# Robotic pool cleaner

## Who needs it and why
- Owners of private pools up to 15 x 7 m, about 1.5 m deep on average.
- They want the floor, walls and waterline scrubbed and vacuumed while they do something else.

## What it must do
- Cover the whole pool in a 2-hour run, travelling at 0.25 m/s or more.
- Cross steps and drain covers without getting stuck.
- Draw at least 17 m³/h of water and hold back dirt down to 25 µm.
- Hold at least 3 litres of debris. The owner empties it without tools.
- Shed most of its water within 10 s of being lifted out.

## Limits
- Size over everything, ready to carry: 540 mm wide, 500 mm long, 570 mm high.
- Dry mass: 9.1 kg.
- Supply: 24 V DC, 150 W at most.
- Protection: IP68, at 3 m depth.
- Openings at the water outlet: under 8 mm, for children's fingers.
- Water: chlorinated or salt. Between runs it stands in the sun and reaches 60 °C.
- Life: 750 running hours (five seasons).

## What it connects to
- Our existing poolside supply: 6.5 A continuous, 16 A for 5 s. It holds the start button, timer and cut-outs.
- Our existing 18 m floating cable, with a keyed two-pole 16 A plug.
- Owners will haul the robot in by this cable. The connection must stand a pull of 180 N.

## Business
- 20,000 a year.
- Factory cost: €180 or less, without supply and cable.
- Processes and suppliers are open.

The designer's answer:

## What the pool asks for

A 15 x 7 m pool has 105 m² of floor and about 66 m² of wall. Two brushes side by side, 124 mm each, sweep 248 mm. At 0.29 m/s one pass takes 171 / (0.248 x 0.29) = 2,400 s, so two hours allow three passes.

Three load cases follow:
- **On the wall:** the robot must be nearly weightless and pressed to the tiles.
- **At an obstacle:** a jammed brush slips at an estimated 40 N.
- **On the poolside:** about 97 N rests on the brushes.

## Layout choices

| Question | Chosen | Alternative | Why it loses |
|---|---|---|---|
| Crossing edges | Four brushes carry it, a track each side helps | Brushes alone | The axles are 340 mm apart and the belly is 24 mm up, so it would rest on a step's edge. The track's lugs run 14 mm up, below the belly and the raised nozzles, and meet the edge first |
| Motor to front wheel, 172 mm | Pinion and two idlers | One gear mesh | Pitch radii must add up to 172 mm. A wheel within the 57 mm axle height leaves a pinion of 115 mm radius, on an axis only 84 mm up |
| Sealing three motors | One box | Three pods | Three covers to seal, and wet leads between them |
| Motor type | Brushed | Brushless | Dearer motors and drivers; the €180 aim and 750 h favour brushes |
| Emptying | Filters lift out of the top | Tray under the floor | The owner would turn over a wet 10 kg robot |

Apart from the cable's socket, the body repeats itself when turned by half a turn. One mould therefore makes both lid frames, another both gear plates, another both side covers. That also serves the cost aim.

## Getting torque to four brushes

Each side has a planetary gear motor giving 3 N m at 60 rpm. A 24-tooth pinion and 30-tooth wheel give 3 x 30/24 x 0.95³ = 3.2 N m at 48 rpm. On a 57 mm brush radius that is 0.29 m/s and 56 N a side.

Two slipping brushes need 2 x 40 x 0.057 = 4.6 N m. The current limit allows 5.2 N m for short pushes.

The teeth are module 2 and 8 mm wide. At rated torque the pinion sees 3,000/24 = 125 N, or about 23 MPa at the root; at the 5.2 N m limit it is 38 MPa. Whether wet acetal teeth last 750 h under this is to be tested. Backlash is 0.45 mm, so grit can pass and warm acetal does not bind.

The front wheel's teeth serve three purposes: spline into the roller, driven gear, and sprocket for the track. The track turns the rear wheel. A slipping rear brush loads it with 40 x 57/34.75 = 66 N; its cogs should jump only at an estimated 160 N.

Each roller is split at the middle, so its halves can turn against each other in a bend. Both halves run on one 9.525 mm stainless rod held by the side covers.

A five-lobed cam on the right pinion shakes a soft comb under the belly at 5 Hz. Its tips clear the floor by 0.5 mm and carry no weight.

## Water path and wall grip

Water enters two floor nozzles, passes through two filters into the hull, and leaves upward through a 70 mm propeller. The propeller's 45 mm pitch at 2,800 rpm sweeps 2.1 m/s x 3,690 mm² = 28 m³/h. The brief needs 61% of that.

At 17 m³/h the jet pushes back with 4.7 kg/s x 1.2 m/s = 5.6 N, which presses the robot on the wall. Foam in the handle and under the shell brings its weight in water to an estimated 4 N. The fins then need a friction coefficient of about 0.7. This must be measured on wet tiles, and a grippier TPE chosen if they give less.

Each filter has 5 x 46 mm of panes, about 94 mm high in total, in two walls: 430 cm² of cloth. Deep ribs hold the inboard wall when the cloth clogs. Foam on the rim seals against the window, squeezed from 6 to 4.3 mm.

The hull is under suction, so a tongue stands behind its seam and soft lips close the lids' hinge gaps. Twenty floor windows, 7,500 mm² in all, drain it. Suction shuts their rubber flaps, which hang open in air.

## Keeping 3 m of water out

The motor box has one cover on a 3 mm O-ring, squeezed 22% by 14 screws. At 30 kPa the 4 mm cover, spanning 81 mm between O-ring lines, sees 0.75 x 0.03 x 81²/4² = 9 MPa. Twin-lip seals close the three shafts. The drive seals run on ground stainless steel.

## Pieces and processes

At 20,000 a year moulds pay for nearly every shape. They ask for even walls, draft, and snap hooks formed through slots.

| Pieces | Material | Process |
|---|---|---|
| Lower body, upper shell, top panel, lid frames, side covers, handle arms | ASA, for the sun | Injection moulding |
| Tub, roller tubes, duct, pivot housings | ABS | Injection moulding |
| Motor box and cover, gear plates, seal housings, propeller | PP-GF30, for stiffness | Injection moulding; bearing seats bored |
| Wheels, gears, guide rollers, latches, handle pivots | Acetal, runs wet | Injection moulding |
| Brush sleeves, comb, nozzles, lid seals | TPE | Injection moulding |
| Tracks | TPU | Moulded endless |
| Windows | PC | Injection moulding |
| Filter baskets | PP | Moulded with slides; studs staked |
| Filter cloths; flaps | Fabric; EPDM | Die-cut |
| Floats, filter seals | Foam | Pressed in a mould |
| Grip, brush bar | PVC | Extruded, sawn |
| Roller rods; drive shafts | Stainless 316 | Sawn and tapped; turned, milled, ground |

Bought: motors, 6802 bearings, shaft seals, O-rings, inlet socket, connector, lamp and stainless screws.

## Handle and cable

Two hollow arms and a grip flood with water, while foam in their heads keeps the handle up. It swings 45° each way. Its pivots also slide 33 mm each way, so it can stand diagonally.

The cable's socket sits in a wall thickened to 4.5 mm between two ribs. It is keyed, with two poles for 16 A; that the existing plug fits it isn't shown, and the plug's drawing is still to be asked for. From the socket a 450 mm lead runs in a loop to the motor box, so the body can be lifted off before it is unplugged. Leads inside the box have slack for lowering its cover.

## Building and opening it

1. Fit nozzles and drain flaps to the tub.
2. Close the motor box, then drop it in and screw it down.
3. Add gear plates, comb, gears and guide rollers.
4. Lay in the rollers, stretch the tracks on, and fit side covers and bumpers.
5. Insert the filters, plug in the body and screw it on from below.
6. Build the handle on its pivots.

The owner only pushes a latch, opens a lid and lifts a filter by its bail. To free the propeller, two screws come out and the grille unclips; with its hooks alone, a child could do that too. A lifted filter bares the propeller's inlet, a gap of 15.8 mm all round under the duct's bell. A hoop on eight struts parts it into openings of 6.9 mm at most and leaves about 27 cm² free, as much as the grille.

## Verdict on the brief

| Target | Verdict |
|---|---|
| 0.25 m/s, pool in 2 h | Speed met by calculation: 0.29 m/s. Coverage to be tested: the time for three passes must also pay for turns, overlap and climbing |
| Steps and drain covers | To be tested |
| 17 m³/h; 25 µm | To be tested, with the hoop in the duct's mouth and the pump slowed as below; the cloth is a 20 µm grade |
| 3 litres | Met: about 2 litres in each filter |
| Emptied without tools | Met |
| Drained in 10 s | To be tested: hull about 4 s, but the handle drips for about 25 s |
| 540 x 500 x 570 mm | Met: 489 x 454 x 513 mm |
| 9.1 kg | Missed: estimated 9.9 kg, of which the motor unit is 2.9 kg; a lighter pump motor and hollow roller rods must save 0.8 kg, half of the 1.1 + 0.5 kg they weigh now, at a cost still to be worked out, and foam must come out to match, or the robot would float; whether so small a motor still draws 17 m³/h must be checked |
| 24 V, 150 W | Not shown: the control board slows the pump to hold the total at 6.2 A x 24 V = 149 W, which costs some flow, but current sensing can err by more than the 1 W left, so the limit must be lowered by that error; short peaks reach 13.1 A x 24 V = 314 W, and the buyer must say whether the 150 W leaves them out; with all motors at their ratings it would be at least (4.3 + 2 x 1.0) A x 24 V = 151 W, plus about 1 W for lamp and logic |
| Supply of 6.5 A, 16 A for 5 s | To be tested: the same limit of 6.2 A holds the continuous current; without it the motors' ratings add up to 6.4 A if the gear motors reach a high 79% efficiency, and to 7.0 A at a more usual 60%, where each drive takes 1.3 A. Each drive's own limit is set at 5.2/3.2 times the rated current measured on the gear motors: 1.6 A at 79%, 1.3 x 5.2/3.2 = 2.1 A at 60%, where 1.6 A would push with only 3.2 x 1.6/1.3 = 3.9 N m, too little for two slipping brushes. With all motors at their peaks that makes 12.1 A or 13.1 A |
| IP68 at 3 m | To be tested |
| Outlet openings under 8 mm | Met: 7.5 mm |
| Pool water, 60 °C, 750 h | To be tested; pump seal and motor brushes first |
| 180 N on the cable | To be tested |
| €180 | Not costed, which must be done before release; brushed motors and shared moulds serve it |

Weak spots still open:
- On the wall, buoyancy turns the robot off with about 2.0 N m. While it climbs, jet and drag hold it with an estimated 2.3 to 2.8 N m; the jet alone gives only about 1 N m. The tank run must confirm this thin margin. It stops at the waterline, so the foam that comes out to match the lighter motor and rods must be the highest, from under the shell and part of the handle's, until the jet alone holds it; this balance has yet to be worked out.
- The latch does not draw the lid down; the user presses it shut against the foam.
- An open lid is barely past its balance, so a hand must hold it until the hinge gets a detent.
- A clogged filter may lean about 5 mm under suction. If a trial shows that its rim foam then leaks, the basket needs a stop.

Not yet in the model that follows:
- **Needed before release:** lighter motor and rods, less foam high up, a detent for each lid, a current limit lowered by the sensing error.

design.py (build123d, millimetres) builds the pieces and their assembly, and ends with product, the parts list, where each made piece names the folder of its shop programs. Its other words: bodies: what moves as one, the first standing still; joins: how the copies of a body hold; joints: a tree, each at 0 in the pose drawn; stops: copies that meet at the end of a range; couples: gears, screws, belts and cables; followers: pushed along until they touch; rolls: how it runs on the floor; springs: their two ends; cables: drawn only; order: each copy with the way it comes from, and how far; show: about six seconds of the product at work; along: threaded on before the wire is fixed; pushed: stays until it is moved on; bends: pressed aside as the other moves; limbs: a latch, tab or flap that bends as part of its piece; yearly: how many are made in a year; spec: the ratings, loads, sizes and flows of such a product; drives: what moves each axis. Part 1 of 4:

FILE: design.py
"""Tracked robotic pool cleaner with two drives, four brushes, a propeller pump and two filters."""

import math
from functools import cache

from build123d import *


# Moulding and screws
WALL = 2.6  # shells
DRAFT, SLIGHT = 0.7, 0.55  # of bosses, ribs and deep walls, and of pins and journals, in degrees
SHUT_OFF = 3.5  # lean of an edge along which the mould's halves shut on each other
COVE, RIB_COVE = 1.4, 0.9  # radii of inside corners between walls, and at the roots of ribs
SEAM = 0.4  # gap between two shells
PILOT = {2.9: 2.4, 3.5: 2.9, 4.2: 3.4}  # cored holes for thread-forming screws, at the mouth
CLEAR = {2.9: 3.2, 3: 3.4, 3.5: 3.9, 4: 4.5, 4.2: 4.6}
BOSS = {2.9: 6.2, 3.5: 7.2, 4.2: 8.6}
HOOK_T, HOOK_NOSE, HOOK_SLOT = 1.3, 2.6, 3.2  # snap hooks, and the slot that moulds each barb

# Rollers; sizes along a roller count from the robot's middle plane
AXLE_Y, AXLE_Z = 170, 57
ROD_D, ROD_HALF, ROD_BORE, ROD_CHAMFER = 9.525, 234, 9.8, 0.8  # 3/8 inch bright bar
BRUSH_R, BRUSH_FROM, BRUSH_TO, BRUSH_WALL, BRUSH_GRIP = 57, 6.5, 130.5, 2, 0.7
FINS, FIN_ROOT, FIN_TIP, SLIT_W = 16, 2.6, 1.5, 3.5
TUBE_R, TUBE_WALL = 33.4, 2.1
FLANGE_R, FLANGES, FLANGE_SLOT_R, NOTCHES = 53, ((131, 134.8), (142, 146)), 42, 8
HUB_R, HUB_END, LIP_R = 34.8, 167, 36
WHEEL_FROM, WHEEL_TO, WHEEL_FLANGE_R, WHEEL_END = 159, 208, 38, 212.2
KEYS, WHEEL_HUB = 6, (15.6, HUB_END)  # ribs of the roller tube that enter the wheel's tooth gaps, and the wheel's hub

# Gear train and track
MODULE, BACKLASH = 2, 0.45  # acetal on a glass-filled plate takes up 0.34 of it at 70 C
WHEEL_TEETH, IDLER_TEETH, PINION_TEETH = 30, 30, 24  # idlers and pinion
GEAR_FROM, GEAR_TO = 169, 177
MOTOR_Z = 84
IDLER_1 = (-MODULE * (PINION_TEETH + IDLER_TEETH) / 2, MOTOR_Z)
MESH = MODULE * (IDLER_TEETH + WHEEL_TEETH) / 2
WHEEL_MESH = MESH + 0.25  # opened for the draft of the wheel's teeth
CHORD = math.dist(IDLER_1, (-AXLE_Y, AXLE_Z))
LEAN = math.atan2(AXLE_Z - MOTOR_Z, -AXLE_Y - IDLER_1[0]) + math.acos((CHORD ** 2 + MESH ** 2 - WHEEL_MESH ** 2) / (2 * CHORD * MESH))
IDLER_2 = (IDLER_1[0] + MESH * math.cos(LEAN), MOTOR_Z + MESH * math.sin(LEAN))
TRACK_FROM, TRACK_TO, TRACK_R, TRACK_T = 181.5, 207.5, 32.25, 5  # it runs on the tips of the wheels' teeth
TRACK_GRIP = 0.75  # moulded so far inside its running path: stretched by 0.5%, with 34 N in each run
COG_PITCH = 2 * math.tau * (TRACK_R + TRACK_T / 2) / WHEEL_TEETH  # two teeth of a wheel, at the middle of the band, about which it bends
LUG_H, LUG_ROOT, LUG_TIP, COG_H = 6, 8, 4, 2.5
TOP_GUIDE_R = 26
LOW_GUIDE = (54, 40)
LOW_GUIDE_R = LOW_GUIDE[1] - (AXLE_Z - TRACK_R + COG_H)
IDLER_STUB, GUIDE_STUB, STUB_STEP, STUB_END, RUN = 17, 14.6, 178.4, 208.5, 0.3  # journals and their running play

# Chassis tub and gear plates, mostly
TUB_X, TUB_Y, TUB_Z, TUB_TOP, TUB_WALL, TUB_LEAN, TUB_FLANGE = 157, 104, 24, 119, 3, 10, 141
CHANNEL_Y, CHANNEL_Z = 15, 34
PLATE_T = 3
PLATE_X = TUB_X + PLATE_T
PLATE_SCREWS, PLATE_SEAT = [(s * y, z) for s in (1, -1) for y, z in ((88, 56), (100, 106))], 163  # the tub's bosses end there, in cups of the gear plate
CUP_SLOT = 1.4  # each cup and its screw hole is so much longer toward the motor's axis, for the scatter of two mouldings
CRADLE_PLAY = 0.5  # round a roller's hub
BODY_SCREWS = [(sx * 150, sy * 129) for sx in (1, -1) for sy in (1, -1)]
DRAINS, DRAIN, DRAIN_PITCH, DRAIN_Y = 10, (14, 27), 17, -49.5  # a row of windows at each end, 7500 mm2 in all: the hull empties in about 4 s
DRAIN_FLAP, DRAIN_HINGE = (88, -67, -20.5), -27  # half length and edges of a flap, and the line of its studs
DRAIN_SCREWS, DRAIN_PEG = [(x, DRAIN_HINGE) for x in (-75, -25, 25, 75)], (0, DRAIN_HINGE)
DRAIN_T, DRAIN_SHOULDER = 1.5, (7, 1.3)
INTAKE_Y, INTAKE_X, INTAKE_W, COLLAR_GAP = 84.5, 85, 10, 3.5  # half length and half width of the nozzle
NOZZLE_Z, NOZZLE_TOP, NOZZLE_FLANGE, NOZZLE_STEP = 19, 39, 2, 5
NOZZLE_WEBS, NOZZLE_WEB_T, RIDGE_GAP = (-28, 28), 1.8, 24  # they hold its soft walls apart against the suction; the ridges pause beside them

# Vibrating brush
SWING_Z, SWING_STUB, SWING_PLAY = 54, 10, 0.5
LOBES, CAM_R, CAM_LIFT, NOSE_R = 5, 16, 1.5, 3  # path and radius of the fork's noses: the comb's tips swing 2.7 each way at 5 Hz
LEVER_FROM, LEVER_TO = 161.5, 165.5
BAR_Z, BAR_PORT = 19, (6.5, 27)
COMB_HALF, COMB_PITCH, COMB_END_Z = 123, 4, 10  # its end teeth are short
COMB_SCRUB, COMB_TIP_Z = 90, 0.5  # half width of the long teeth between them, and their tips: they skim the floor and carry no weight

# Body: the dome is round across and along
CROWN_Z, DOME_RX, DOME_RY = 291, 520, 235
HALF_W, HALF_L, SIDE_R, FRONT_R, CORNER_R, EDGE_R = 212, 195, 740, 1100, 32, 10
SKIRT_Z = 150  # height at which these plan sizes hold
# height, half width, half length, radius of the flank
BAND = [(TUB_TOP, 189, 183, 1500), (159, 205, 195, 1300), (182, 209.8, 196.8, 830), (212, 211, 197.4, 750)]
SEAM_LINE = [(43, 176, 8), (71, 206, 1), (115, 193, 150), (174, 159, 40), (230, 159)]
TONGUE_T, TONGUE_H, TONGUE_PLAY = 1.4, 4, 0.15  # it stands behind the seam all round, against leaks past the filters
ARCH = [(52, 171, 200), (211, 99)]
ARCH_X = 163
FLOOR_OPENING = (143, 138)  # over the tub
SHELL_EDGE = [(140, 61.5), (147, 67.5), (196, 99.5), (220, 119.5)]
EDGE_Z, LID_TOP, LID_GAP = 185, -69.05, 0.25  # height at which that edge holds, the lid's straight top edge, and the gap at its sides
FLANK_EDGE, PARTING_LEAN = (196, 216), 5  # there it runs up the flank, and the moulds part aslant across it
SHOULDER_X, LEDGE_Z, SHOULDER = 195, 227, [(97, 226), (30, 269, 28)]
PIVOT_Z, SLOT_Y, SLOT_R = 249, 33, 11
POSTS, POST_Z, FOOT_T = [(sx * 181, sy * 58) for sx in (1, -1) for sy in (1, -1)], 226, 3
SOCKET_Z, SOCKET_D, COLLAR_H = 202, 20, 8
SOCKET_FLAT, SOCKET_PAD, SOCKET_RIB_Y = 9, 4.5, 19  # a flat against turning; the wall there, and two ribs, bear a pull of 200 N on the cable
PANEL_X, PANEL_Y, PANEL_T, GRILLE_R, BLANK_X = 145.5, 64.5, 2.8, 35, 50
OUTLET_D, OUTLET_Z, SPRUE_FLAT = 78.3, 266, 285.6  # the shell's collar round the duct, whose play lets the air out, and a flat that keeps the sprue's stub 0.7 under the grille
GRILLE_EDGE = (68, 50, 3)  # half sizes and corner radius of the cover that the grille is in
GRILLE_HOOK, GRILLE_CATCH = (52, 30), 12
GRILLE_SCREWS, GRILLE_SEAT = [(s * BLANK_X, 0) for s in (1, -1)], 288.3  # they keep children from the propeller
PANEL_TABS, PANEL_TAB = (-22, 0, 22), (6.5, 1.1)  # they pass the thrust of an open lid to the shell
LID_SEAL_Y, LID_SEAL_T, LID_SEAL_PEGS = -55, 1, [(x, -58) for x in (-120, -70, 0, 70, 120)]
BODY_FLOAT, BODY_FLOAT_Z, FLOAT_BOSS, FLOAT_BOSS_Z = (52, 44, 8, (108, 0)), 215, (95, 0), 258  # with these, of 60 kg/m3, it weighs 4 N in water
PANEL_SCREWS = [(sx * 110, sy * 30) for sx in (1, -1) for sy in (1, -1)]
STRIP_X, STRIP_OUT, STRIP_IN, STRIP_WAIST, STRIP_BED = 139, -60, -48, -52.2, 1.1
STRIP_PEGS = [(x, -56) for x in (-125, -45, 45, 125)]

# Lids and latches, drawn at the front
WINDOW = [(147, -68.2, 2), (195, -99.8, 3), (186, -134, 120), (171, -168.5, 18), (125, -175.5, 300), (78, -180, 6), (50, -154, 12)]
WINDOW_T, LEDGE_W = 2, 11
BED_RIM_R = 0.4  # blunts the rim of the window's bed where the dome is steep
BROW_AT, BROW_R, BROW_ARCH, BROW_LEAN, BROW_BLEND = (0, -169.6, 188.5), 24, 310, 22, 25  # the wave over the latch
# place, direction of the barb, depth of the catch
WINDOW_HOOKS = [(0, -74, 0, 10.3), (90, -74, 180, 9), (-90, -74, 0, 9), (184, -122, 140, 11), (-184, -122, 40, 11), (120, -170.5, 100, 12), (-120, -170.5, 80, 12)]  # each under a slot
HINGE_Y, HINGE_Z, HINGE_D, HINGE_BAR, LID_SWING = -73.5, 273, 4, (4.5, 41.5), 128
NECKS, NECK_T, NECK_BACK, RIB_T, RIB_X = (-31, -13, 13, 31), 11, 1.4, 2.4, 46  # 20 N on the open lid gives under 20 MPa in four ribbed necks
WINDOW_SCREWS, HINGE_BEAM_X, HINGE_BEAM_Z = [(s * 48, -75.6) for s in (1, -1)], 54, HINGE_Z - 4.2
LATCH_Y, LATCH_Z, LATCH_TILT, LATCH_SWING = -180.5, 143, 9.5, 9
LATCH_OUTLINE = [(51, -4.5, 7), (54, 16, 15), (50.5, 26.5, 6), (20, 28.5, 200)]
LATCH_FACE, LATCH_T, LATCH_RIM, LATCH_GAP, TRUNNION_D, KEEPER = -7, 3.6, 1.8, 0.3, 4, (62, -173.5)
KEEPER_Z = LATCH_Z + TRUNNION_D / 2 + 0.2  # washers that keep the trunnions in
LATCH_STOP_X, LATCH_STOP_Y, LATCH_STOP_Z = 7, -172.5, 168  # place, front and top of the ribs that the pushed latch meets
LIP_Z, LIP_Y = 174, -187.8  # the lid's catch
SPRING_Z, SPRING_SEAT, SPRING_BACK, SPRING_D, SPRING_WIRE, SPRING_FREE = 158, -184.5, -166, 8, 0.8, 24.5

# Side covers: sections from the tub outward, as (x, half outline, shift of x for each mm of wall)
COVER_TOP = [(52, 170.6, 200), (213, 98.2, 24), (204, 30, 26)]
COVER = [(166, COVER_TOP, 0), (204, [(52, 170, 200), (212.4, 97.8, 24), (203.5, 30.6, 26)], 0.45), (231, [(112, 135, 200), (211, 98.5, 24), (202.5, 31.6, 25)], 0.55),
         (240.5, [(112, 116, 200), (207.5, 95, 22), (200.5, 39, 22)], 0.8), (243.5, [(112, 101, 200), (204, 90, 17), (199, 48, 17)], 1)]
COVER_WALL, RIM_X, FENDER = 3, 213, ((166, 160), (213, 193))
SCOOP_X, SCOOP_Z, SCOOP_Y, TRACK_SLOT = 199, 123.5, (84, 105), (80, 212, 137)
COVER_RELIEF = [(120, 24), (94, 35.5, 20)]  # the lower edge rises between the bumpers
BUMPER_X, BUMPER_T, BUMPER_BED = 228.5, 2, 1.1
BUMPER_EDGE = [(133, 150), (127, 112, 4), (136, 100, 4), (127, 66, 3), (118, 61, 3), (112, 20), (230, 20), (230, 150)]
BUMPER_HOOKS, BUMPER_CATCH = [(195, 82, 1), (140, 80, -1), (191, 57, 1)], 10  # place, and direction of the barb
COVER_SCREWS, COVER_SEAT, HEAD_ROOM = [(s * 140, 113.5) for s in (1, -1)], 212, 8.8  # under the bumpers

# Handle; heights count from its pivot
ARM_OUTLINE = [(20, -20, 19.5), (17.5, 173, 30), (50, 236, 14), (35, 259, 10), (14, 264, 60)]
ARM_SEAM = [(214, -30), (214, 45, 600), (201.6, 173, 20), (172, 235, 20), (171, 275)]
ARM_INSIDE = [(99, 275), (99, 226, 8), (130, 179, 8), (194, 171, 56), (204, 50, 400), (204, -30)]
ARM_WALL, ARM_X = 2.4, ARM_INSIDE[-1][0]
CAP_X, CAP_Z, CAP_R, CAP_SLOPE = 236, 21, 760, 20  # the outer cover's ridge
HEAD_SCREW, HEAD_SEAT, STEM_SCREW_Z, STEM_SEAT, ARM_LINE_Z = (36, 234), 122, 103, 206.5, 128
GRIP_Z, GRIP_W, GRIP_H, GRIP_R, GRIP_HALF = 239, 32, 33, 11, 113
ARM_VENT, ARM_DRAIN = (182, 4), (209, 8)  # end and width of a notch in the seam at the head and at the foot: the arm floods and drains
GRIP_VENTS, GRIP_VENT_D = [(sy * 5, GRIP_Z + sz * 11) for sy in (1, -1) for sz in (1, -1)], 5  # so do the grip's chambers, through the floor of its socket
FLOAT_FROM, FLOAT_TO, FLOAT_OUTLINE = 120, 176, [(18, 186, 4), (30, 206, 6), (30, 270)]
JOURNAL_D, JOURNAL_END, HANDLE_SWING, KEY_W, KEY_R = 15, 213.3, 45, 4, 10.4
HANDLE_SLIDE, HANDLE_SKEW = SLOT_Y + 0.2, 9.65  # with both pivots at the same end of their slots, and at opposite ends
SHOE_FROM, SHOE_TO, RAIL_Z, HOUSING_X, HOUSING_Y = 179, 191.2, -17, 173, 49.6  # a pivot's shoe, and the floor and inside of its housing
SHOE_Y, SHOE_TOP, SHOE_WALL, BRIDGE_Z = 16, -1, 3, -11.4  # the shoe's two cheeks, and the bridge between them over the leaf
GUIDE_X, GUIDE_T, GUIDE_PLAY, GUIDE_LEAD = 183, 3, 0.3, 0.5  # a ribbed shelf of the housing reaches over the shoe
LEAF_ROOT, LEAF_Z, CLICK_Y, CLICK_H, CLICK_ENDS = -10, (-15.6, -14.1), 4, 0.8, (28.2, 34.9)  # a leaf clicks into the middle and both ends; 10 N move it on

# Motor unit
BOX_X, BOX_Y, BOX_Z, BOX_TOP, BOX_WALL, BOX_R, BOX_LEAN, BOX_FLANGE = 130, 40, 43, 115, 3.2, 10, 0.35, (141.5, 51, 4)
MOUTH = (BOX_X - BOX_WALL + BOX_LEAN, BOX_Y - BOX_WALL, BOX_R - BOX_WALL)  # half sizes and corner radius of the box's opening
CORD, CORD_LAND, SCREW_LAND = 3, 3.7, 9.3  # the gasket, and how far it and the screws lie outside the opening, all round
CORD_PATH = tuple(size + CORD_LAND for size in MOUTH)
SIDE_SCREWS = [(x, s * (MOUTH[1] + SCREW_LAND)) for s in (1, -1) for x in (-120, -60, 0, 60, 120)]
END_SCREWS, LUG_TOP = [(sx * (MOUTH[0] + SCREW_LAND), sy * 23) for sx in (1, -1) for sy in (1, -1)], 49.1
BOX_SCREWS = SIDE_SCREWS + END_SCREWS
BOX_FEET = [(sx * 95, sy * 28) for sx in (1, -1) for sy in (1, -1)]
TOWER_R, PUMP_Z, TOWER_TOP = 36.4, 203, 207
PUMP_D, PUMP_L, PUMP_PCD, PUMP_PILOT, PUMP_SHAFT, PROP_Z = 63, 95, 45, 25, 40, 225
PROP_R, PROP_PITCH, BLADES, BLADE_ARC, BLADE_T = 35, 45, 3, 100, 2.4
DUCT_R, DUCT_Z, DUCT_TOP, DUCT_FOOT = 36.3, 222, 284.5, 3
DUCT_SCREWS, DUCT_SEAT, CUP_T = [(24, 0), (-24, 0)], 214, 2.2  # blind bosses on the tower, and the floor of a cup that fits over a boss
GEARMOTOR_X, GEARMOTOR_D, GEARMOTOR_PCD, GEARMOTOR_PILOT, MOTOR_SHAFT_D = 124.5, 36, 28, 22, 8
SEAT_PEGS, SEAT_PEG_D = [(14.5, 0), (0, 14.5), (-14.5, 0)], 3
EAR_R, EAR_X = 33, 140
SHAFT_FROM, BEARING_X, SEAL_X, SHAFT_STEP, SHAFT_END = 131, 146.5, 153, 161.2, 178
BEARING_BORE, BEARING_D, BEARING_W, BEARING_SEAT, BEARING_FLOAT = 15, 24, 5, 23.98, 0.3  # a 6802, its light seat in the housing, and the room behind it
SHAFT_COLLAR, SHAFT_SHOULDER, SHAFT_D, SHAFT_TIP, SHAFT_FLAT = 18, (17, 1), 12, 11, 4  # the tip is a square of 8
MOTOR_SHAFT_L, SOCKET_BORE = 20, MOTOR_SHAFT_D + 0.03
SHAFT_SOCKET = GEARMOTOR_X + MOTOR_SHAFT_L - SHAFT_FROM  # its floor stops on the motor shaft's end
SET_SCREW_X, SET_SCREW_D, SET_SCREW_L, MOTOR_FLAT = 139, 5, 6, 3
CONNECTOR_AT, LAMP_AT = (85, 19), (-85, 23)  # a socket wrench of 30 passes between the wall and the connector's nut
BOARD_L, BOARD_W, BOARD_Z, BOARD_T = 150, 60, 49, 1.6
HEADERS = {"supply": (58, 22), "pump": (30, 22), "right": (0, 23), "left": (0, -23), "lamp": (-58, 23)}
BOARD_HOLES = [(sx * 70, sy * 25) for sx in (1, -1) for sy in (1, -1)]

# Filters: a wedge that leans with the tub's end wall
FILTER_Z, FILTER_TILT, FILTER_X, FILTER_Y, FILTER_WALL, FILTER_OPEN = 44, 7, 135, 17.5, 2, 2.2
RIM_GAP, RIM_FOAM = 4.3, 6  # the window squeezes the soft foam on the rim by 28%, with about 12 N
PANES, PANE_W, PANE_BAR, PANE_TOP, PANE_ARC = 5, 46, 6, 180, 440
PANE_ROWS = [(6, 22), (90, 128), (134, PANE_TOP + 2)]  # in both walls: 430 cm2 of cloth a filter; the lowest row drains it
RIB_IN, RIB_OUT, RIB_STEP, ARCH_RIB_Z, ARCH_RIB_H = 29, (2, 7), 82, 193, 4  # with the grip's ties they hold the walls against the suction
RIB_BELLY = [(38, 60), (38, 150)]  # the inboard ribs are deepest between floor and ties, for a clogged cloth
TIE_X, TIE_Z, TIE_SEAT, BAIL_Z, VENT_AT = 52, 185, 25.2, 205, (8, 213.5)
FLAP_PEGS, FLAP_PEG_Y, FLAP_PEG_D, FLAP_HEAD, FLAP_T = (-70, -25, 25, 70), 8.7, 3, (5, 1.6), 1


# ---- Outlines and features that many pieces share

def tan(degrees):
    return math.tan(math.radians(degrees))


def polar(r, degrees):
    return r * math.cos(math.radians(degrees)), r * math.sin(math.radians(degrees))


def both(half):
    """A half outline and its mirror image."""
    return [*half, *[(-p[0], *p[1:]) for p in reversed(half)]]


def oblong(u, v, radius=0, at=(0, 0)):
    """The corners of a rectangle, from its half sizes."""
    return [(at[0] + a * u, at[1] + b * v, radius) for a, b in ((1, -1), (1, 1), (-1, 1), (-1, -1))]


def outline(corners, plane=Plane.XY, inset=0.0):
    """The closed wire through corners (u, v) or (u, v, radius), moved in by inset."""
    points = [Vector(*c[:2]) for c in corners]
    hand = math.copysign(1, sum(a.cross(b).Z for a, b in zip(points, points[1:] + points[:1])))
    turns = []
    for k, corner in enumerate(corners):
        come, go = (points[k] - points[k - 1]).normalized(), (points[(k + 1) % len(points)] - points[k]).normalized()
        bend = math.atan2(come.cross(go).Z, come.dot(go))
        inward = Vector(0, 0, hand).cross(come + go).normalized()
        at = points[k] + inward * (inset / math.cos(bend / 2))
        radius = max(corner[2] - inset * hand * math.copysign(1, bend), 0.3) if len(corner) > 2 and corner[2] else 0
        leg = radius * math.tan(abs(bend) / 2)
        turns.append((at - come * leg, at + (go - come).normalized() * radius * (1 / math.cos(bend / 2) - 1), at + go * leg, radius))
    edges = []
    for (start, middle, end, radius), following in zip(turns, turns[1:] + turns[:1]):
        assert (following[0] - end).dot(following[2] - end) >= 0, (corners, end)
        if radius:
            edges.append(Edge.make_three_point_arc(*map(plane.from_local_coords, (start, middle, end))))
        edges.append(Edge.make_line(*map(plane.from_local_coords, (end, following[0]))))
    return Wire(edges)


def prism(corners, plane, start, end, inset=0.0, draft=0.0):
    """An outline extruded from start to end along the plane's normal; it narrows by the draft on its way."""
    first = outline(corners, plane.offset(start), inset)
    if not draft:
        return Solid.extrude(Face(first), plane.z_dir * (end - start))
    return Solid.make_loft([first, outline(corners, plane.offset(end), inset + abs(end - start) * tan(draft))], ruled=True)


def pin(d, start, end, draft=0.0):
    """A round pin, boss or bore of diameter d at start; it narrows by the draft on its way."""
    way = Vector(end) - Vector(start)
    plane = Plane(origin=start, z_dir=way)
    return Solid.make_cone(d / 2, d / 2 - way.length * tan(draft), way.length, plane) if draft else Solid.make_cylinder(d / 2, way.length, plane)


def upright(d, at, start, end, draft=0.0):
    return pin(d, (*at, start), (*at, end), draft)


def crosswise(d, at, start, end, draft=0.0):
    return pin(d, (start, *at), (end, *at), draft)


def block(x0, x1, y0, y1, z0, z1):
    return Solid.make_box(abs(x1 - x0), abs(y1 - y0), abs(z1 - z0), Plane(origin=(min(x0, x1), min(y0, y1), min(z0, z1))))


def turned(profile):
    """A half section (r, z) revolved about Z."""
    return Solid.revolve(Face(outline(profile, Plane.XZ)), 360, Axis.Z)


@cache
def ring(bore, outer, height):
    with BuildPart() as body:
        with BuildSketch():
            Circle(outer / 2)
            Circle(bore / 2, mode=Mode.SUBTRACT)
        extrude(amount=height)
    return body.part


def ringed(shape, count, first=0.0):
    return [shape.rotate(Axis.Z, first + k * 360 / count) for k in range(count)]


def sharp_edges(part, where, turn=30):
    """The edges at which a part's skin turns by more than an angle, by the place of their middle, each with the way across it."""
    normals = {}
    for face in part.faces():
        for edge in face.edges():
            if where(edge @ 0.5):
                normals.setdefault(edge, []).append(face.normal_at(edge @ 0.5))
    return {edge: pair[0] - pair[1] for edge, pair in normals.items() if len(pair) == 2 and pair[0].get_angle(pair[1]) > turn}


def inside_corners(part, where=lambda at: True):
    return [edge for edge, across in sharp_edges(part, where).items() if all(part.is_inside(edge @ 0.5 + across * s) for s in (0.1, -0.1))]


def near(at, places, reach):
    return any(math.dist((at.X, at.Y), place) < reach for place in places)


def coved(rib, ground):
    """A rib on a patch of the wall that carries it, with its root rounded."""
    joined = (rib + ground).solid()
    return joined.fillet(RIB_COVE, inside_corners(joined, lambda at: ground.is_inside(at, 0.01)))


def teeth(count, z, grow=0.0):
    """The outline of an involute gear of 20 degrees, with a tooth on +X; grow thickens it all round, for draft."""
    pitch_r = MODULE * count / 2
    base_r, root_r, tip_r = pitch_r * math.cos(math.radians(20)), pitch_r - 1.25 * MODULE + grow, pitch_r + MODULE + grow
    involute = lambda r: math.tan(a := math.acos(min(base_r / r, 1))) - a
    half = lambda r: math.degrees((math.pi * MODULE - BACKLASH) / 4 / pitch_r + involute(pitch_r) - involute(r - grow) + grow / base_r)
    at = lambda r, angle: (*polar(r, angle), z)
    edges, step, middle_r = [], 360 / count, pitch_r + grow
    for k in range(count):
        a = k * step
        edges += [Edge.make_three_point_arc(*[at(r, a - half(r)) for r in (root_r, middle_r, tip_r)]),
                  Edge.make_three_point_arc(at(tip_r, a - half(tip_r)), at(tip_r, a), at(tip_r, a + half(tip_r))),
                  Edge.make_three_point_arc(*[at(r, a + half(r)) for r in (tip_r, middle_r, root_r)]),
                  Edge.make_line(at(root_r, a + half(root_r)), at(root_r, a + step - half(root_r)))]
    return Wire(edges)


def snap(place, width, catch, barb):
    """A snap hook that reaches down from place, barb toward +X: the hook, the slot over its barb, and the mate's hole and catch rib.
    Hook, slot and hole taper, so that the blades which mould barb and catch shut at an angle."""
    tip = -catch - HOOK_NOSE
    taper = prism(oblong(HOOK_SLOT - 0.8, width / 2 - 0.7), Plane.XY, tip, 8, draft=-SHUT_OFF)
    hook = prism([(-HOOK_T - 0.45, 8), (0, 8), (0, -catch), (barb, -catch), (barb, -catch - 0.5), (-0.5, tip), (-HOOK_T + 0.2, tip)], Plane.XZ, -width, width) & taper
    slot = prism(oblong(HOOK_SLOT, width, at=(HOOK_SLOT, 0)), Plane.XY, -catch, 8, draft=-0.6) & taper
    hole = prism(oblong(HOOK_SLOT, width, at=(0.04 - HOOK_SLOT, 0)), Plane.XY, -catch - 0.1, 8, draft=-0.6)
    hole &= prism(oblong(HOOK_SLOT - 0.9, width / 2 - 0.25), Plane.XY, -catch - 0.1, 8, draft=-SHUT_OFF)
    rib = prism(oblong(1.4, width / 2 + 1, at=(1, 0)), Plane.XY, 8, 0.05 - catch, draft=1)
    return [place * shape for shape in (hook, slot, hole, rib)]


# ---- The body's skin

@cache
def dome(inset=0.0):
    axis = Axis((0, 0, CROWN_Z - DOME_RX), (0, 1, 0))
    r, z, reach = DOME_RY - inset, CROWN_Z - DOME_RY, 68
    rise, y = polar(r, reach)
    crown = Edge.make_bezier((0, -y, z + rise), (0, 0, z + r * r / rise), (0, y, z + rise), weights=[1, rise / r, 1])  # a true arc
    section = Wire([crown, *Wire.make_polygon([(0, y, z + rise), (0, y, -inset), (0, -y, -inset), (0, -y, z + rise)], close=False).edges()])
    return Solid.revolve(Face(section).rotate(axis, -45 - inset), 90 + 2 * inset, axis)


def dome_z(x, y):
    return CROWN_Z - DOME_RX + math.sqrt((DOME_RX - DOME_RY + math.sqrt(DOME_RY ** 2 - y * y)) ** 2 - x * x)


def plan(z, half_w, half_l, side_r, inset):
    """The body seen from above: two flanks, two ends and four corners, all tangent arcs."""
    flank, end = Vector(half_w - side_r, 0, z), Vector(0, half_l - FRONT_R, z)
    span, a, b = (end - flank).length, side_r - CORNER_R, FRONT_R - CORNER_R
    along, way = (a * a - b * b + span * span) / 2 / span, (end - flank).normalized()
    centre = flank + way * along + Vector(0, 0, 1).cross(way) * math.sqrt(a * a - along * along)
    u, v = (centre - flank).normalized(), (centre - end).normalized()
    p, q, r = (centre + w * (CORNER_R - inset) for w in (u, (u + v).normalized(), v))
    at = lambda point, sx, sy: (sx * point.X, sy * point.Y, z)
    edges = []
    for s in (1, -1):
        edges += [Edge.make_three_point_arc(at(p, s, -s), (s * (half_w - inset), 0, z), at(p, s, s)), Edge.make_three_point_arc(at(p, s, s), at(q, s, s), at(r, s, s)),
                  Edge.make_three_point_arc(at(r, s, s), (0, s * (half_l - inset), z), at(r, -s, s)), Edge.make_three_point_arc(at(r, -s, s), at(q, -s, s), at(p, -s, s))]
    return Wire(edges)


@cache
def hull(inset=0.0):
    """Upper shell and lids as one solid."""
    with BuildPart() as body:
        add(Solid.make_loft([plan(z, HALF_W, HALF_L, SIDE_R, inset + (z - SKIRT_Z) * tan(1)) for z in (SKIRT_Z, 300)], ruled=True))
        add(dome(inset), mode=Mode.INTERSECT)
        fillet(body.faces().filter_by(GeomType.REVOLUTION)[0].edges(), EDGE_R - inset)
    return body.part.solid()


def below_seam(lift=0.0):
    return prism([(-230, 100), *both([(y, z + lift, *r) for y, z, *r in SEAM_LINE[::-1]])[::-1], (230, 100)], Plane.YZ, -260, 260)


def arches(inset=0.0):
    """The room over each track."""
    corners = both([*ARCH, (ARCH[-1][0], 60)])
    room = (prism(corners, Plane.YZ, 150, 260, -inset) - prism(oblong(ARCH_X - inset, 300), Plane.XY, 180, 50, draft=1)).solid()
    room = room.fillet(COVE + inset, [edge for edge in room.faces().sort_by(Axis.X)[0].edges() if edge.center().Z > ARCH[-1][1]])
    return [end * room for end in ENDS]


@cache
def band(inset=0.0):
    """The white lower body as one solid."""
    with BuildPart() as body:
        lift = lambda z: inset * (z == TUB_TOP)
        add(Solid.make_loft([plan(z + lift(z), w + lift(z) * 0.45, l + lift(z) * 0.35, r, inset * 1.05) for z, w, l, r in BAND]))
        fillet(body.faces().sort_by(Axis.Z)[0].edges(), 7 - inset)
        add(arches(inset), mode=Mode.SUBTRACT)
    return body.part.solid()


LATCH_PLACE = Location((0, LATCH_Y, LATCH_Z), (LATCH_TILT, 0, 0))
ENDS = [Rot(0, 0, 0), Rot(0, 0, 180)]  # front and rear, or right and left
TAIL = (-15, 0, 3)  # the latch's tail: its end, front and back


def latch_notch(gap=LATCH_GAP):
    """In the lid; the latch's top edge rises as it is pushed."""
    return LATCH_PLACE * Pos(0, 0, 0.3) * prism(both(LATCH_OUTLINE), Plane.XZ, 0, 25, -gap)


def latch_seat(gap=LATCH_GAP):
    """In the lower body, open at the top."""
    foot, (width, height, _) = LATCH_OUTLINE[:2]
    return LATCH_PLACE * prism(both([foot, (width, height), (width + 0.4, 40)]), Plane.XZ, 0, 25, -gap)


def tongue():
    """The room inside the tongue, and all that lies under the tongue's top."""
    inset = WALL + TONGUE_PLAY
    inside = Solid.make_loft([plan(z, HALF_W - 1.45, HALF_L, SIDE_R + 50, inset + TONGUE_T + 0.25 - (z - 163) * tan(SLIGHT)) for z in (TUB_TOP, 215)], ruled=True)
    outside = Solid.make_loft([plan(z, HALF_W, HALF_L, SIDE_R, inset + (z - SKIRT_Z) * tan(1)) for z in (SKIRT_Z, 214)], ruled=True)
    return inside, outside & below_seam(TONGUE_H)


def post_bores():
    return [upright(9.6, at, POST_Z - 3, 140, -DRAFT) for at in POSTS]


def make_lower_body():
    floor, cradle_top = TUB_TOP + 1, KEEPER_Z
    rest = (LATCH_PLACE * Pos(0, TAIL[2], TAIL[0])).position.Y
    with BuildPart() as fittings:  # bearings, stops and spring pocket of one latch
        for s in (1, -1):
            add(prism(oblong(1.4, 6, at=(s * 57.5, LATCH_Y + 1.5)), Plane.XY, floor, cradle_top, draft=DRAFT))
            add(upright(BOSS[4.2], (s * KEEPER[0], KEEPER[1]), cradle_top, floor, -DRAFT))
            add(upright(PILOT[4.2], (s * KEEPER[0], KEEPER[1]), cradle_top, TUB_TOP + WALL, SLIGHT), mode=Mode.SUBTRACT)
            add(prism(oblong(1.5, 7, at=(s * LATCH_STOP_X, LATCH_STOP_Y + 7)), Plane.XY, floor, LATCH_STOP_Z, draft=DRAFT))
        add(prism([(LATCH_Y - 2.15, cradle_top - 4.3, 2.1), (LATCH_Y + 2.15, cradle_top - 4.3, 2.1), (LATCH_Y + 2.4, 160), (LATCH_Y - 2.4, 160)], Plane.YZ, -62.5, 62.5), mode=Mode.SUBTRACT)
        add(prism(oblong(LATCH_STOP_X + 0.5, 1.5, at=(0, SPRING_BACK + 1.1)), Plane.XY, floor, SPRING_Z + 5, draft=DRAFT))
        for front, top in ((rest - 0.05, LATCH_Z + TAIL[0] + 5), (LATCH_STOP_Y, SPRING_Z - SPRING_D / 2 - 0.2)):  # the tail's rest and the spring's bed
            add(prism(oblong(1.4, (SPRING_BACK + 1 - front) / 2, at=(0, (SPRING_BACK + 1 + front) / 2)), Plane.XY, floor, top, draft=DRAFT))
    inside, under_tongue = tongue()
    hollow = band(WALL).fillet(COVE, band(WALL).faces().sort_by(Axis.Z)[0].edges().filter_by_position(Axis.Y, -1, 1))
    with BuildPart() as body:
        add(band())
        add(hollow & inside, mode=Mode.SUBTRACT)
        add(below_seam() + under_tongue, mode=Mode.INTERSECT)
        add([end * latch_seat() for end in ENDS], mode=Mode.SUBTRACT)
        add(prism(oblong(*FLOOR_OPENING, 8), Plane.XY, 110, 130), mode=Mode.SUBTRACT)
        add([end * (fittings.part & band(WALL / 2)) for end in ENDS])
        add([upright(14.2, at, POST_Z, 150, -DRAFT).cut(*arches(WALL / 2)) for at in POSTS])  # hollow posts that carry the shell
        add(post_bores() + [upright(CLEAR[4.2], at, POST_Z - 4, POST_Z) for at in POSTS], mode=Mode.SUBTRACT)
        add([upright(BOSS[4.2], at, TUB_TOP + 16, floor, -DRAFT) for at in BODY_SCREWS])
        fillet(inside_corners(body.part, lambda at: near(at, BODY_SCREWS, 6) or near(at, POSTS, 9) and at.Z < ARCH[0][1] + 4), RIB_COVE)
        fillet(inside_corners(body.part, lambda at: near(at, [(0, SPRING_BACK), (0, -SPRING_BACK)], LATCH_STOP_X - 0.5) and abs(at.Y) < 1 - SPRING_BACK and at.Z > floor + 5), RIB_COVE)
        add([upright(PILOT[4.2], at, TUB_TOP, TUB_TOP + 16, SLIGHT) for at in BODY_SCREWS], mode=Mode.SUBTRACT)
    return body.part


@cache
def shell(inset=0.0):
    """The upper shell as one solid: dome, two shoulders, a recess for each handle arm and the bed of the top panel."""
    with BuildPart() as body:
        add(hull(inset))
        add(prism(both([(SHOULDER[0][0], 200), *SHOULDER]), Plane.YZ, -SHOULDER_X - 3 + inset, SHOULDER_X + 3 - inset, inset))
        recess = [(SHOULDER_X, -78), (222, -105), (250, -105), (250, 105), (222, 105), (SHOULDER_X, 78)]
        room = prism(recess, Plane.XY, LEDGE_Z - inset, 300, -inset, -1)
        add([end * room.fillet(COVE + inset, room.faces().sort_by(Axis.Z)[0].edges()) for end in ENDS], mode=Mode.SUBTRACT)
        lean = SHUT_OFF * bool(inset)  # of the step under the bed's ends
        add(prism(oblong(PANEL_X + SEAM, 90), Plane.XY, 230, 300, 26 * tan(lean) - inset, -lean) - dome(PANEL_T + inset), mode=Mode.SUBTRACT)
    return body.part.solid()


def shell_plan(inset=0.0, turn_z=None):
    """Its edges lean inward; or, turned about a height, outward."""
    draft, shift = (-0.6, 2 * (turn_z - EDGE_Z) * tan(0.6)) if turn_z else (0.6, 0)
    return prism(both([(x, -y) for x, y in SHELL_EDGE] + SHELL_EDGE[::-1]), Plane.XY, 150, 300, inset + shift - (EDGE_Z - 150) * tan(draft), draft)


def parting_cone(depth, level):
    """It lies so deep under the flank at that level. An edge of shell or lid is drafted toward the cavity outside it, and toward the core inside it."""
    return Solid.make_loft([plan(z, HALF_W, HALF_L, SIDE_R, depth + (level - SKIRT_Z) * tan(1) + (z - level) * tan(PARTING_LEAN)) for z in (170, 300)], ruled=True)


SHELL_PARTING, LID_PARTING = (WALL - 0.15, FLANK_EDGE[1]), (0, FLANK_EDGE[0])


def pivot_slot(start, end, inset=0.0):
    return prism(oblong(SLOT_Y + SLOT_R, SLOT_R, SLOT_R - 0.2, (0, PIVOT_Z)), Plane.YZ, start, end, inset)


SOCKET_PLACE = Location(Plane(origin=(HALF_W - (SOCKET_Z - SKIRT_Z) * tan(1), 0, SOCKET_Z), x_dir=(0, 1, 0), z_dir=(1, 0, tan(1))))
CUP_Z = dome_z(*PANEL_SCREWS[0]) - 14  # where the top panel's bosses end


def cup_bores():
    return [upright(BOSS[3.5] + 0.6, at, CUP_Z, 295, -DRAFT) for at in PANEL_SCREWS]


def neck_flanks(x, grow=0.0):
    """They lean, for the cavity half reaches down between them."""
    return prism(oblong(NECK_T / 2 - 15 * tan(SHUT_OFF) + grow, 30, at=(x, -60)), Plane.XY, HINGE_Z - 15, 300, draft=-SHUT_OFF)


def hinge_neck(x):
    """A goose neck under the shell's edge, with a rib that runs on to the duct's collar."""
    side = [(-55.8, 284), (-60.7, 284), (-61.1, HINGE_Z - 9, 3), (HINGE_Y + NECK_BACK + 0.15, HINGE_Z - 9, 1), (HINGE_Y + NECK_BACK, HINGE_Z + 1.5, 1), (HINGE_Y - 3.55, HINGE_Z + 1.5, 1.3), (HINGE_Y - 3.6, HINGE_Z), (HINGE_Y - 3.3, HINGE_Z - 13.8, 5), (-56.3, HINGE_Z - 13.8, 5)]
    flanks = neck_flanks(x) - [block(x + s * NECK_T / 2, x + s * NECK_T, -80, -66, HINGE_Z, 290) for s in (1, -1)]
    rib = prism([(-76, HINGE_Z - 10), (-74.5, HINGE_Z - 19, 4), (-54, HINGE_Z - 19, 4), (-42, OUTLET_Z + 1), (-20, OUTLET_Z + 1), (-20, 290), (-58, 290), (-58, HINGE_Z - 10)], Plane.YZ, x - RIB_T, x + RIB_T)
    rib &= prism(oblong(RIB_T / 2 + 0.2, 90, at=(x, 0)), Plane.XY, 290, 250, draft=SLIGHT)
    return ((prism(side, Plane.YZ, x - NECK_T, x + NECK_T) & flanks) + rib) & dome(PANEL_T + 1.8)


def hinge_bar(side):
    bar = crosswise(HINGE_D, (HINGE_Y, HINGE_Z), *[side * x for x in HINGE_BAR])
    return bar.cut(*[block(x - NECK_T / 2 - 0.2, x + NECK_T / 2 + 0.2, HINGE_Y + NECK_BACK - 0.05, -60, 260, 280) for x in NECKS])


def hinge_frame():
    """The duct's collar, and ribs that tie the necks of both lids together."""
    collar = upright(OUTLET_D + 2 * RIB_T + 1.4, (0, 0), 290, OUTLET_Z, SLIGHT)
    frame = oblong(RIB_X, 57.2, 3)
    ribs = prism(frame, Plane.XY, 290, OUTLET_Z - 4, -RIB_T / 2 - 0.1, SLIGHT) - prism(frame, Plane.XY, 290, OUTLET_Z - 4, RIB_T / 2 + 0.1, -SLIGHT)
    roof = prism(frame, Plane.XY, 270, 295, -2.8) - dome(PANEL_T + WALL - 0.05)
    return (collar + coved(ribs, roof)) & dome(PANEL_T + 1.6)


def panel_tabs(play=0.0):
    return [end * prism(oblong(*PANEL_TAB, at=(x, -GRILLE_EDGE[1] - SEAM - PANEL_TAB[1] - 0.2)), Plane.XY, 290, 270, -play - 0.1, SLIGHT) for end in ENDS for x in PANEL_TABS]


def grille_snaps():
    x, y = GRILLE_HOOK
    return [snap(end * Pos(x, s * y, dome_z(x, y)), 6, GRILLE_CATCH, 0.7) for end in ENDS for s in (1, -1)]


def socket_pad():
    """The wall is thicker behind the socket, between two ribs that run up to the ledge."""
    foot, inner = SOCKET_Z - 18, HALF_W - SOCKET_PAD
    face = lambda z: inner - (z - SKIRT_Z) * tan(1)
    pad = prism([(face(foot), foot), (HALF_W, foot), (HALF_W, LEDGE_Z), (face(LEDGE_Z), LEDGE_Z)], Plane.XZ, -SOCKET_RIB_Y, SOCKET_RIB_Y)
    side = prism([(face(foot) - 3, foot), (HALF_W, foot), (HALF_W, LEDGE_Z), (SHOULDER_X, LEDGE_Z), (SHOULDER_X + 1, SOCKET_Z)], Plane.XZ, -30, 30)
    ribs = [side & prism(oblong(30, 1.1, at=(HALF_W, s * SOCKET_RIB_Y)), Plane.XY, LEDGE_Z, foot, draft=SLIGHT) for s in (1, -1)]
    return (pad + ribs) & shell(WALL / 2)


def lid_seal_plan(inset=0.0):
    return prism([(-PANEL_X, LID_SEAL_Y), (-PANEL_X, LID_TOP - 0.25), (PANEL_X, LID_TOP - 0.25), (PANEL_X, LID_SEAL_Y)], Plane.XY, 240, 300, inset)

def make_upper_shell():
    with BuildPart() as body:
        add(shell())
        add(shell(WALL).fillet(COVE, [edge for edge in shell(WALL).edges() if abs((edge @ 0.5).X) > SOCKET_PLACE.position.X - 5 and (edge @ 0.5).Z > SOCKET_Z]), mode=Mode.SUBTRACT)
        add(below_seam(SEAM), mode=Mode.SUBTRACT)
        add(shell_plan(), mode=Mode.INTERSECT)
        add(parting_cone(*SHELL_PARTING) - shell_plan(turn_z=FLANK_EDGE[1] + 1), mode=Mode.SUBTRACT)
        lintel = prism(oblong(2.5, SLOT_Y + 8, at=(SHOULDER_X - 3, 0)), Plane.XY, 270, PIVOT_Z + 8, draft=SLIGHT) & shell(WALL / 2)  # the handle bears on it
        add([end * lintel for end in ENDS])
        add([end * pivot_slot(SHOULDER_X - 8, 230) for end in ENDS], mode=Mode.SUBTRACT)
        add(socket_pad())
        fillet(inside_corners(body.part, lambda at: at.X > SHOULDER_X - 1 and abs(at.Y) < SOCKET_RIB_Y + 3 and SOCKET_Z - 16 < at.Z < LEDGE_Z - 2), RIB_COVE)
        add(SOCKET_PLACE * (upright(SOCKET_D + 0.3, (0, 0), -6, 6, -2) - block(-20, 20, SOCKET_FLAT + 0.15, 20, -6, 6).rotate(Axis((0, SOCKET_FLAT, -6), (1, 0, 0)), -2)), mode=Mode.SUBTRACT)
        add([hinge_frame(), *[end * hinge_neck(x) for end in ENDS for x in NECKS], *[end * hinge_bar(s) for end in ENDS for s in (1, -1)]])
        bore = turned([(0, 295), (OUTLET_D / 2 - 0.1, 295), (OUTLET_D / 2 + 0.18, OUTLET_Z + 1.2), (OUTLET_D / 2 + 1, OUTLET_Z), (0, OUTLET_Z)])
        add([bore, block(-60, 60, -60, 60, SPRUE_FLAT, 295), *[tab - dome(PANEL_T + WALL + 0.5) for tab in panel_tabs(0.1)]], mode=Mode.SUBTRACT)
        rebate = (lid_seal_plan(-0.2) - dome(PANEL_T + LID_SEAL_T)).cut(*[upright(3, at, 240, 300) for at in LID_SEAL_PEGS])  # bed and pegs of a lid seal
        add([end * rebate for end in ENDS], mode=Mode.SUBTRACT)
        fillet(inside_corners(body.part, lambda at: abs(at.X) < RIB_X - 2.5 and abs(at.Y) < -LID_SEAL_Y and abs(dome_z(at.X, at.Y) - PANEL_T - WALL - at.Z) < 0.5), RIB_COVE)
        add([rib & dome(PANEL_T + 1) for _, _, _, rib in grille_snaps()])
        add([hole for _, _, hole, _ in grille_snaps()], mode=Mode.SUBTRACT)
        add([end * (upright(BOSS[4.2], FLOAT_BOSS, FLOAT_BOSS_Z, 295, -DRAFT) & dome(PANEL_T + 1)) for end in ENDS])
        add([end * upright(PILOT[4.2], FLOAT_BOSS, FLOAT_BOSS_Z, FLOAT_BOSS_Z + 18.5, SLIGHT) for end in ENDS], mode=Mode.SUBTRACT)
        add([upright(BOSS[3.5], at, GRILLE_SEAT - 16, 295, -DRAFT) & dome(PANEL_T + 1) for at in GRILLE_SCREWS])  # blind, against leaks
        add([upright(PILOT[3.5], at, GRILLE_SEAT - 2, GRILLE_SEAT - 14, SLIGHT) for at in GRILLE_SCREWS], mode=Mode.SUBTRACT)
        add([upright(BOSS[4.2], at, POST_Z + FOOT_T, 270, -DRAFT) & shell(WALL / 2) for at in POSTS])
        add([upright(PILOT[4.2], at, POST_Z + FOOT_T, POST_Z + FOOT_T + 18.5, SLIGHT) for at in POSTS], mode=Mode.SUBTRACT)
        add([upright(BOSS[3.5] + 4.8, at, CUP_Z - WALL, 295, -DRAFT) & dome(PANEL_T + 1) for at in PANEL_SCREWS])
        add(cup_bores() + [upright(CLEAR[3.5], at, CUP_Z - 5, CUP_Z + 1) for at in PANEL_SCREWS], mode=Mode.SUBTRACT)
    return body.part


def strip_plan(inset=0.0):
    """It is narrower beside the grille's cover."""
    x = GRILLE_EDGE[0]
    return prism(both([(STRIP_X, STRIP_OUT, 2), (STRIP_X, STRIP_IN, 2), (x + 6, STRIP_IN), (x + 1, STRIP_WAIST)]), Plane.XY, 240, 300, inset)


def make_top_panel():
    with BuildPart() as panel:
        add(prism(oblong(PANEL_X, PANEL_Y, 2), Plane.XY, 240, 300) & dome())
        add(dome(PANEL_T), mode=Mode.SUBTRACT)
        add([end * (strip_plan(-SEAM) - dome(STRIP_BED)) for end in ENDS], mode=Mode.SUBTRACT)
        add([end * upright(3, at, 250, 295) for end in ENDS for at in STRIP_PEGS], mode=Mode.SUBTRACT)
        add([upright(BOSS[3.5], at, CUP_Z, 295, -DRAFT) & dome(1.5) for at in PANEL_SCREWS])
        add([upright(PILOT[3.5], at, CUP_Z, CUP_Z + 11.5, SLIGHT) for at in PANEL_SCREWS], mode=Mode.SUBTRACT)
        add([(tab & dome(2)) - dome(PANEL_T + WALL) for tab in panel_tabs()])
        add(prism(oblong(*GRILLE_EDGE), Plane.XY, 270, 300, -SEAM), mode=Mode.SUBTRACT)
    return panel.part


def make_grille():
    """It unclips, to free the propeller, once its two screws are out."""
    with BuildPart() as grille:
        add(prism(oblong(*GRILLE_EDGE), Plane.XY, 270, 300) & dome())
        add(dome(PANEL_T), mode=Mode.SUBTRACT)
        add([upright(16, (s * BLANK_X, 0), 280, 295) - dome(0.8) for s in (1, -1)], mode=Mode.SUBTRACT)  # blanked cable outlets
        add([upright(8, at, GRILLE_SEAT - 1.5, GRILLE_SEAT) for at in GRILLE_SCREWS])  # with a flat seat for a screw in each
        add([upright(CLEAR[3.5], at, 280, 290) for at in GRILLE_SCREWS], mode=Mode.SUBTRACT)
        add([hook & dome(1) for hook, _, _, _ in grille_snaps()])
        add([slot for _, slot, _, _ in grille_snaps()], mode=Mode.SUBTRACT)
        with BuildSketch(Plane.XY.offset(280)):  # three rings of openings under 8 wide
            for outer in (GRILLE_R, GRILLE_R - 9.5, GRILLE_R - 19):
                Circle(outer)
                Circle(outer - 7.5, mode=Mode.SUBTRACT)
            with PolarLocations(0, 4, 22.5, 180):
                Rectangle(2 * GRILLE_R + 2, 2, mode=Mode.SUBTRACT)
        extrude(amount=15, mode=Mode.SUBTRACT)
    return grille.part


def make_lid_seal():
    """A soft lip that shuts the gap in which the lid's edge swings."""
    with BuildPart() as seal:
        add(lid_seal_plan() & dome(PANEL_T))
        add([dome(PANEL_T + LID_SEAL_T), *[upright(3.2, at, 240, 300) for at in LID_SEAL_PEGS]], mode=Mode.SUBTRACT)
    return seal.part


def make_body_float():
    """Drawn on the right."""
    with BuildPart() as body:
        add(prism(oblong(*BODY_FLOAT), Plane.XY, BODY_FLOAT_Z, 295, draft=1) & dome(PANEL_T + WALL + 0.05))
        add([upright(BOSS[3.5] + 5.2, at, CUP_Z - WALL - 4, 295, -1) for at in PANEL_SCREWS], mode=Mode.SUBTRACT)
        add([upright(23, FLOAT_BOSS, BODY_FLOAT_Z, FLOAT_BOSS_Z, 1), upright(BOSS[4.2] + 0.4, FLOAT_BOSS, FLOAT_BOSS_Z, 295, -1)], mode=Mode.SUBTRACT)
    return body.part


def make_trim_strip():
    with BuildPart() as strip:
        add(strip_plan() & dome(-0.3))
        add(dome(STRIP_BED), mode=Mode.SUBTRACT)
        add([(upright(2.7, at, 250, 295) & dome(0.5)) - dome(PANEL_T - 0.1) for at in STRIP_PEGS])
    return strip.part


def make_socket_collar():
    with BuildPart() as collar:
        with BuildSketch(Plane.XZ):
            bore = SOCKET_D / 2 + 0.2
            Polygon((19, 0), (19, 0.6), (13.5, COLLAR_H), (bore, COLLAR_H), (bore, COLLAR_H - 2.4), (12.4, COLLAR_H - 2.4), (16.5, 0), align=None)
        revolve(axis=Axis.Z)
    return collar.part


# ---- Lids and latches

def window_plan(inset=0.0):
    return prism(both(WINDOW), Plane.XY, 160, 300, inset)


def window_snaps():
    return [snap(Location((x, y, dome_z(x, y)), (0, 0, turn)), 6, catch, 0.55) for x, y, turn, catch in WINDOW_HOOKS]


def lid_plan(inset=0.0):
    """Its side edges lean with the shell's."""
    return block(-218, 218, -215, LID_TOP, 151, 299) - shell_plan(-LID_GAP - inset)


@cache
def lid(inset=0.0):
    """The lid as one solid, with a brow over the latch and the window's bed sunk into it."""
    section = Face(Wire.make_circle(BROW_R - inset, Plane(origin=(0, 0, BROW_ARCH), x_dir=(0, 0, -1), z_dir=(1, 0, 0))))
    with BuildPart() as body:
        add(hull(inset))
        add(Location(BROW_AT, (BROW_LEAN, 0, 0)) * Pos(0, 0, -BROW_ARCH) * Solid.revolve(section.rotate(Axis.Y, -20), 40, Axis.Y))
        fillet(body.faces().filter_by(GeomType.TORUS).sort_by(Axis.Y)[0].edges(), BROW_BLEND + inset)
    bed = [(WINDOW[0][0] - 20, -40), (215, -85), *WINDOW[1:]]
    return body.part - (prism(both(bed), Plane.XY, 160, 300, -0.3 - inset) - dome(WINDOW_T + 0.1 + inset * 0.9))


def hinge_groove(side):
    r, (start, end) = HINGE_D / 2 + 0.15, HINGE_BAR
    return prism([(HINGE_Y - r, HINGE_Z - r, r - 0.05), (HINGE_Y + r, HINGE_Z - r, r - 0.05), (HINGE_Y + r + 0.2, 290), (HINGE_Y - r - 0.2, 290)], Plane.YZ, side * (start - 0.3), side * (end + 0.3))


WINDOW_BOSS = 5.8


def make_lid_frame():
    with BuildPart() as frame:
        add(lid())
        fillet(list(sharp_edges(frame.part, lambda at: at.Y < LID_TOP and at.Z > dome_z(at.X, at.Y) - 1.5, turn=100)), BED_RIM_R)
        add(lid(WALL), mode=Mode.SUBTRACT)
        add(below_seam(SEAM), mode=Mode.SUBTRACT)
        add(lid_plan(), mode=Mode.INTERSECT)
        add(shell_plan(-LID_GAP, turn_z=FLANK_EDGE[0] - 1) - parting_cone(*LID_PARTING), mode=Mode.SUBTRACT)
        add(window_plan(LEDGE_W), mode=Mode.SUBTRACT)
        add(latch_notch(), mode=Mode.SUBTRACT)
        add(prism(oblong(14, 2.7, at=(0, LIP_Y - 2.7)), Plane.XY, LIP_Z - 2.2, LIP_Z))  # the latch catches on this lip
        add(prism(oblong(HINGE_BEAM_X, 6.3, at=(0, HINGE_Y - 2.1)), Plane.XY, 285, HINGE_BEAM_Z, draft=DRAFT) & dome(WINDOW_T + 1))  # a beam with grooves for the hinge bars, which the window closes
        add([hinge_groove(s) for s in (1, -1)] + [prism(oblong(NECK_T / 2 + 0.3, 7.7, at=(x, HINGE_Y + 3)), Plane.XY, 260, 290, draft=-DRAFT) for x in NECKS], mode=Mode.SUBTRACT)
        add([upright(WINDOW_BOSS + 0.2, at, HINGE_BEAM_Z, 290, -1) for at in WINDOW_SCREWS], mode=Mode.SUBTRACT)
        add([rib & dome(WINDOW_T + 1) for _, _, _, rib in window_snaps()[1:]])
        add([hole for _, _, hole, _ in window_snaps()], mode=Mode.SUBTRACT)
    return frame.part


def neck_rooms(grow=0.0):
    """Under the window's edge, for the necks when it is open."""
    swung, half = Location((0, HINGE_Y, HINGE_Z), (LID_SWING, 0, 0)), NECK_T / 2 + 0.5 + grow
    return [swung * block(x - half, x + half, -2, NECK_BACK + 0.25 + grow, -9, -3) for x in NECKS]


def make_window():
    with BuildPart() as window:
        add(window_plan() & dome())
        add(dome(WINDOW_T), mode=Mode.SUBTRACT)
        add(lid_plan(), mode=Mode.INTERSECT)
        add([hook & dome(1) for hook, _, _, _ in window_snaps()])
        add([slot for _, slot, _, _ in window_snaps()], mode=Mode.SUBTRACT)
        add([upright(WINDOW_BOSS, at, HINGE_BEAM_Z, 290, -1) & dome(1) for at in WINDOW_SCREWS])  # screwed to the frame beside the hinge
        add([upright(PILOT[2.9], at, HINGE_BEAM_Z, HINGE_BEAM_Z + 6.2, SLIGHT) for at in WINDOW_SCREWS], mode=Mode.SUBTRACT)
        add(neck_rooms(), mode=Mode.SUBTRACT)
    return window.part


def make_latch():
    """About its pivot; it is pushed in at the top."""
    back = LATCH_FACE + LATCH_T
    home = LATCH_PLACE.inverse()
    local = lambda y, z: tuple((home * Pos(0, y, z)).position)[1:]
    with BuildPart() as latch:
        add(prism(both(LATCH_OUTLINE), Plane.XZ, -back, -LATCH_FACE, draft=2))
        add(Solid.make_loft([outline(oblong(u, v, r, (0, 11.5)), Plane.XZ.offset(-LATCH_FACE - depth)) for u, v, r, depth in ((49.5, 14, 6, -0.1), (42, 8, 4, 1.5))], ruled=True), mode=Mode.SUBTRACT)  # finger dish
        rim = prism(both(LATCH_OUTLINE), Plane.XZ, -LATCH_FACE - 1, 18, 0.14, 0.6) - prism(both(LATCH_OUTLINE), Plane.XZ, -LATCH_FACE - 1, 18, LATCH_RIM + 0.2, -1)
        add(rim & (home * band()) & prism(oblong(60, 15, at=(0, 2.5)), Plane.XZ, 0, 20, draft=2))  # flush with the lower body
        for s in (1, -1):  # ears and trunnions
            add(prism(oblong(4, TRUNNION_D / 2 + 0.2, at=(s * 48, 0)), Plane.XZ, -back + 0.5, -TRUNNION_D / 2 - 0.2, draft=1))
            add(crosswise(TRUNNION_D, (0, 0), s * 45, s * 62))
        hook = [(back - 0.5, 26), (back - 0.5, 28.7), local(LIP_Y + 0.4, LIP_Z - 2.8), local(LIP_Y + 0.4, LIP_Z + 0.1), local(LIP_Y - 2, LIP_Z + 0.1), local(LIP_Y - 2, LIP_Z + 0.9), local(LIP_Y + 1.5, LIP_Z + 4.5), (back + 4.2, 34.6), (back + 4, 26.3)]
        add(prism(hook, Plane.YZ, -10, 10) & prism(oblong(10, 30, at=(0, 20)), Plane.XZ, -back, -back - 8, draft=1).fuse(block(-10, 10, back, -12, 20, 40)))
        ground = prism(both(LATCH_OUTLINE), Plane.XZ, -back, 1 - back, 0.3)
        add(coved(prism(oblong(46, 1, at=(0, -1)), Plane.XZ, 0.5 - back, -8, draft=DRAFT) & prism(both([(46, -5), (46, 1), (30, 7)]), Plane.XY, -3, 1), ground))  # a beam against the spring's push
        add(prism([(back - 0.5, -1), (TAIL[2], -1.4), (TAIL[2], TAIL[0]), (TAIL[1], TAIL[0]), (TAIL[1], -4.6), (back - 0.5, -4.6)], Plane.YZ, -6, 6) & prism(oblong(6, 30), Plane.XZ, 5, -5, draft=1))  # the spring rests this tail on a rib
        rib = prism([(-5, -2), (6.6, -2), (9.5, 27), (-5, 27)], Plane.YZ, -9, 9)
        pushed = (LATCH_PLACE * Rot(-LATCH_SWING, 0, 0)).inverse() * block(-9, 9, -195, LATCH_STOP_Y + (LATCH_Z + 20 - TUB_TOP - 1) * tan(DRAFT) - 0.07, 135, 180)
        add([coved(prism(oblong(0.9, 14, at=(s * LATCH_STOP_X, 12.7)), Plane.XZ, 0.5 - back, -10, draft=DRAFT) & rib & pushed, ground) for s in (1, -1)])  # ribs from the beam to the hook; they meet the stops
        seat = local(SPRING_SEAT, SPRING_Z)
        add(pin(9, (0, back - 0.5, seat[1]), (0, 3, seat[1]), 2) & (home * block(-9, 9, -195, SPRING_SEAT, 145, 170)))  # spring seat and peg
        add(pin(4, (0, back, seat[1]), (0, seat[0] + 3.5, seat[1]), 2))
    return latch.part


def make_latch_spring():
    with BuildPart() as spring:
        with BuildSketch():
            Circle(SPRING_D / 2)
            Circle(SPRING_D / 2 - SPRING_WIRE, mode=Mode.SUBTRACT)
        extrude(amount=SPRING_BACK - SPRING_SEAT)
    return spring.part


# ---- Side covers, drawn on the right

@cache
def cover(inset=0.0):
    return Solid.make_loft([outline(both(half), Plane.YZ.offset(x - inset * shift - 3 * (inset > 0 and not shift)), inset * min(1, 1.6 - shift)) for x, half, shift in COVER], ruled=True)


def scoop(inset=0.0):
    """The hand hold over the track."""
    level = lambda x, y, z: outline(both([(y, z, 3), (y - 4, 200)]), Plane.YZ.offset(x), -inset)
    return Solid.make_loft([level(SCOOP_X - inset, SCOOP_Y[0], SCOOP_Z), level(246 - inset * 0.4, SCOOP_Y[1], SCOOP_Z - 2)], ruled=True)
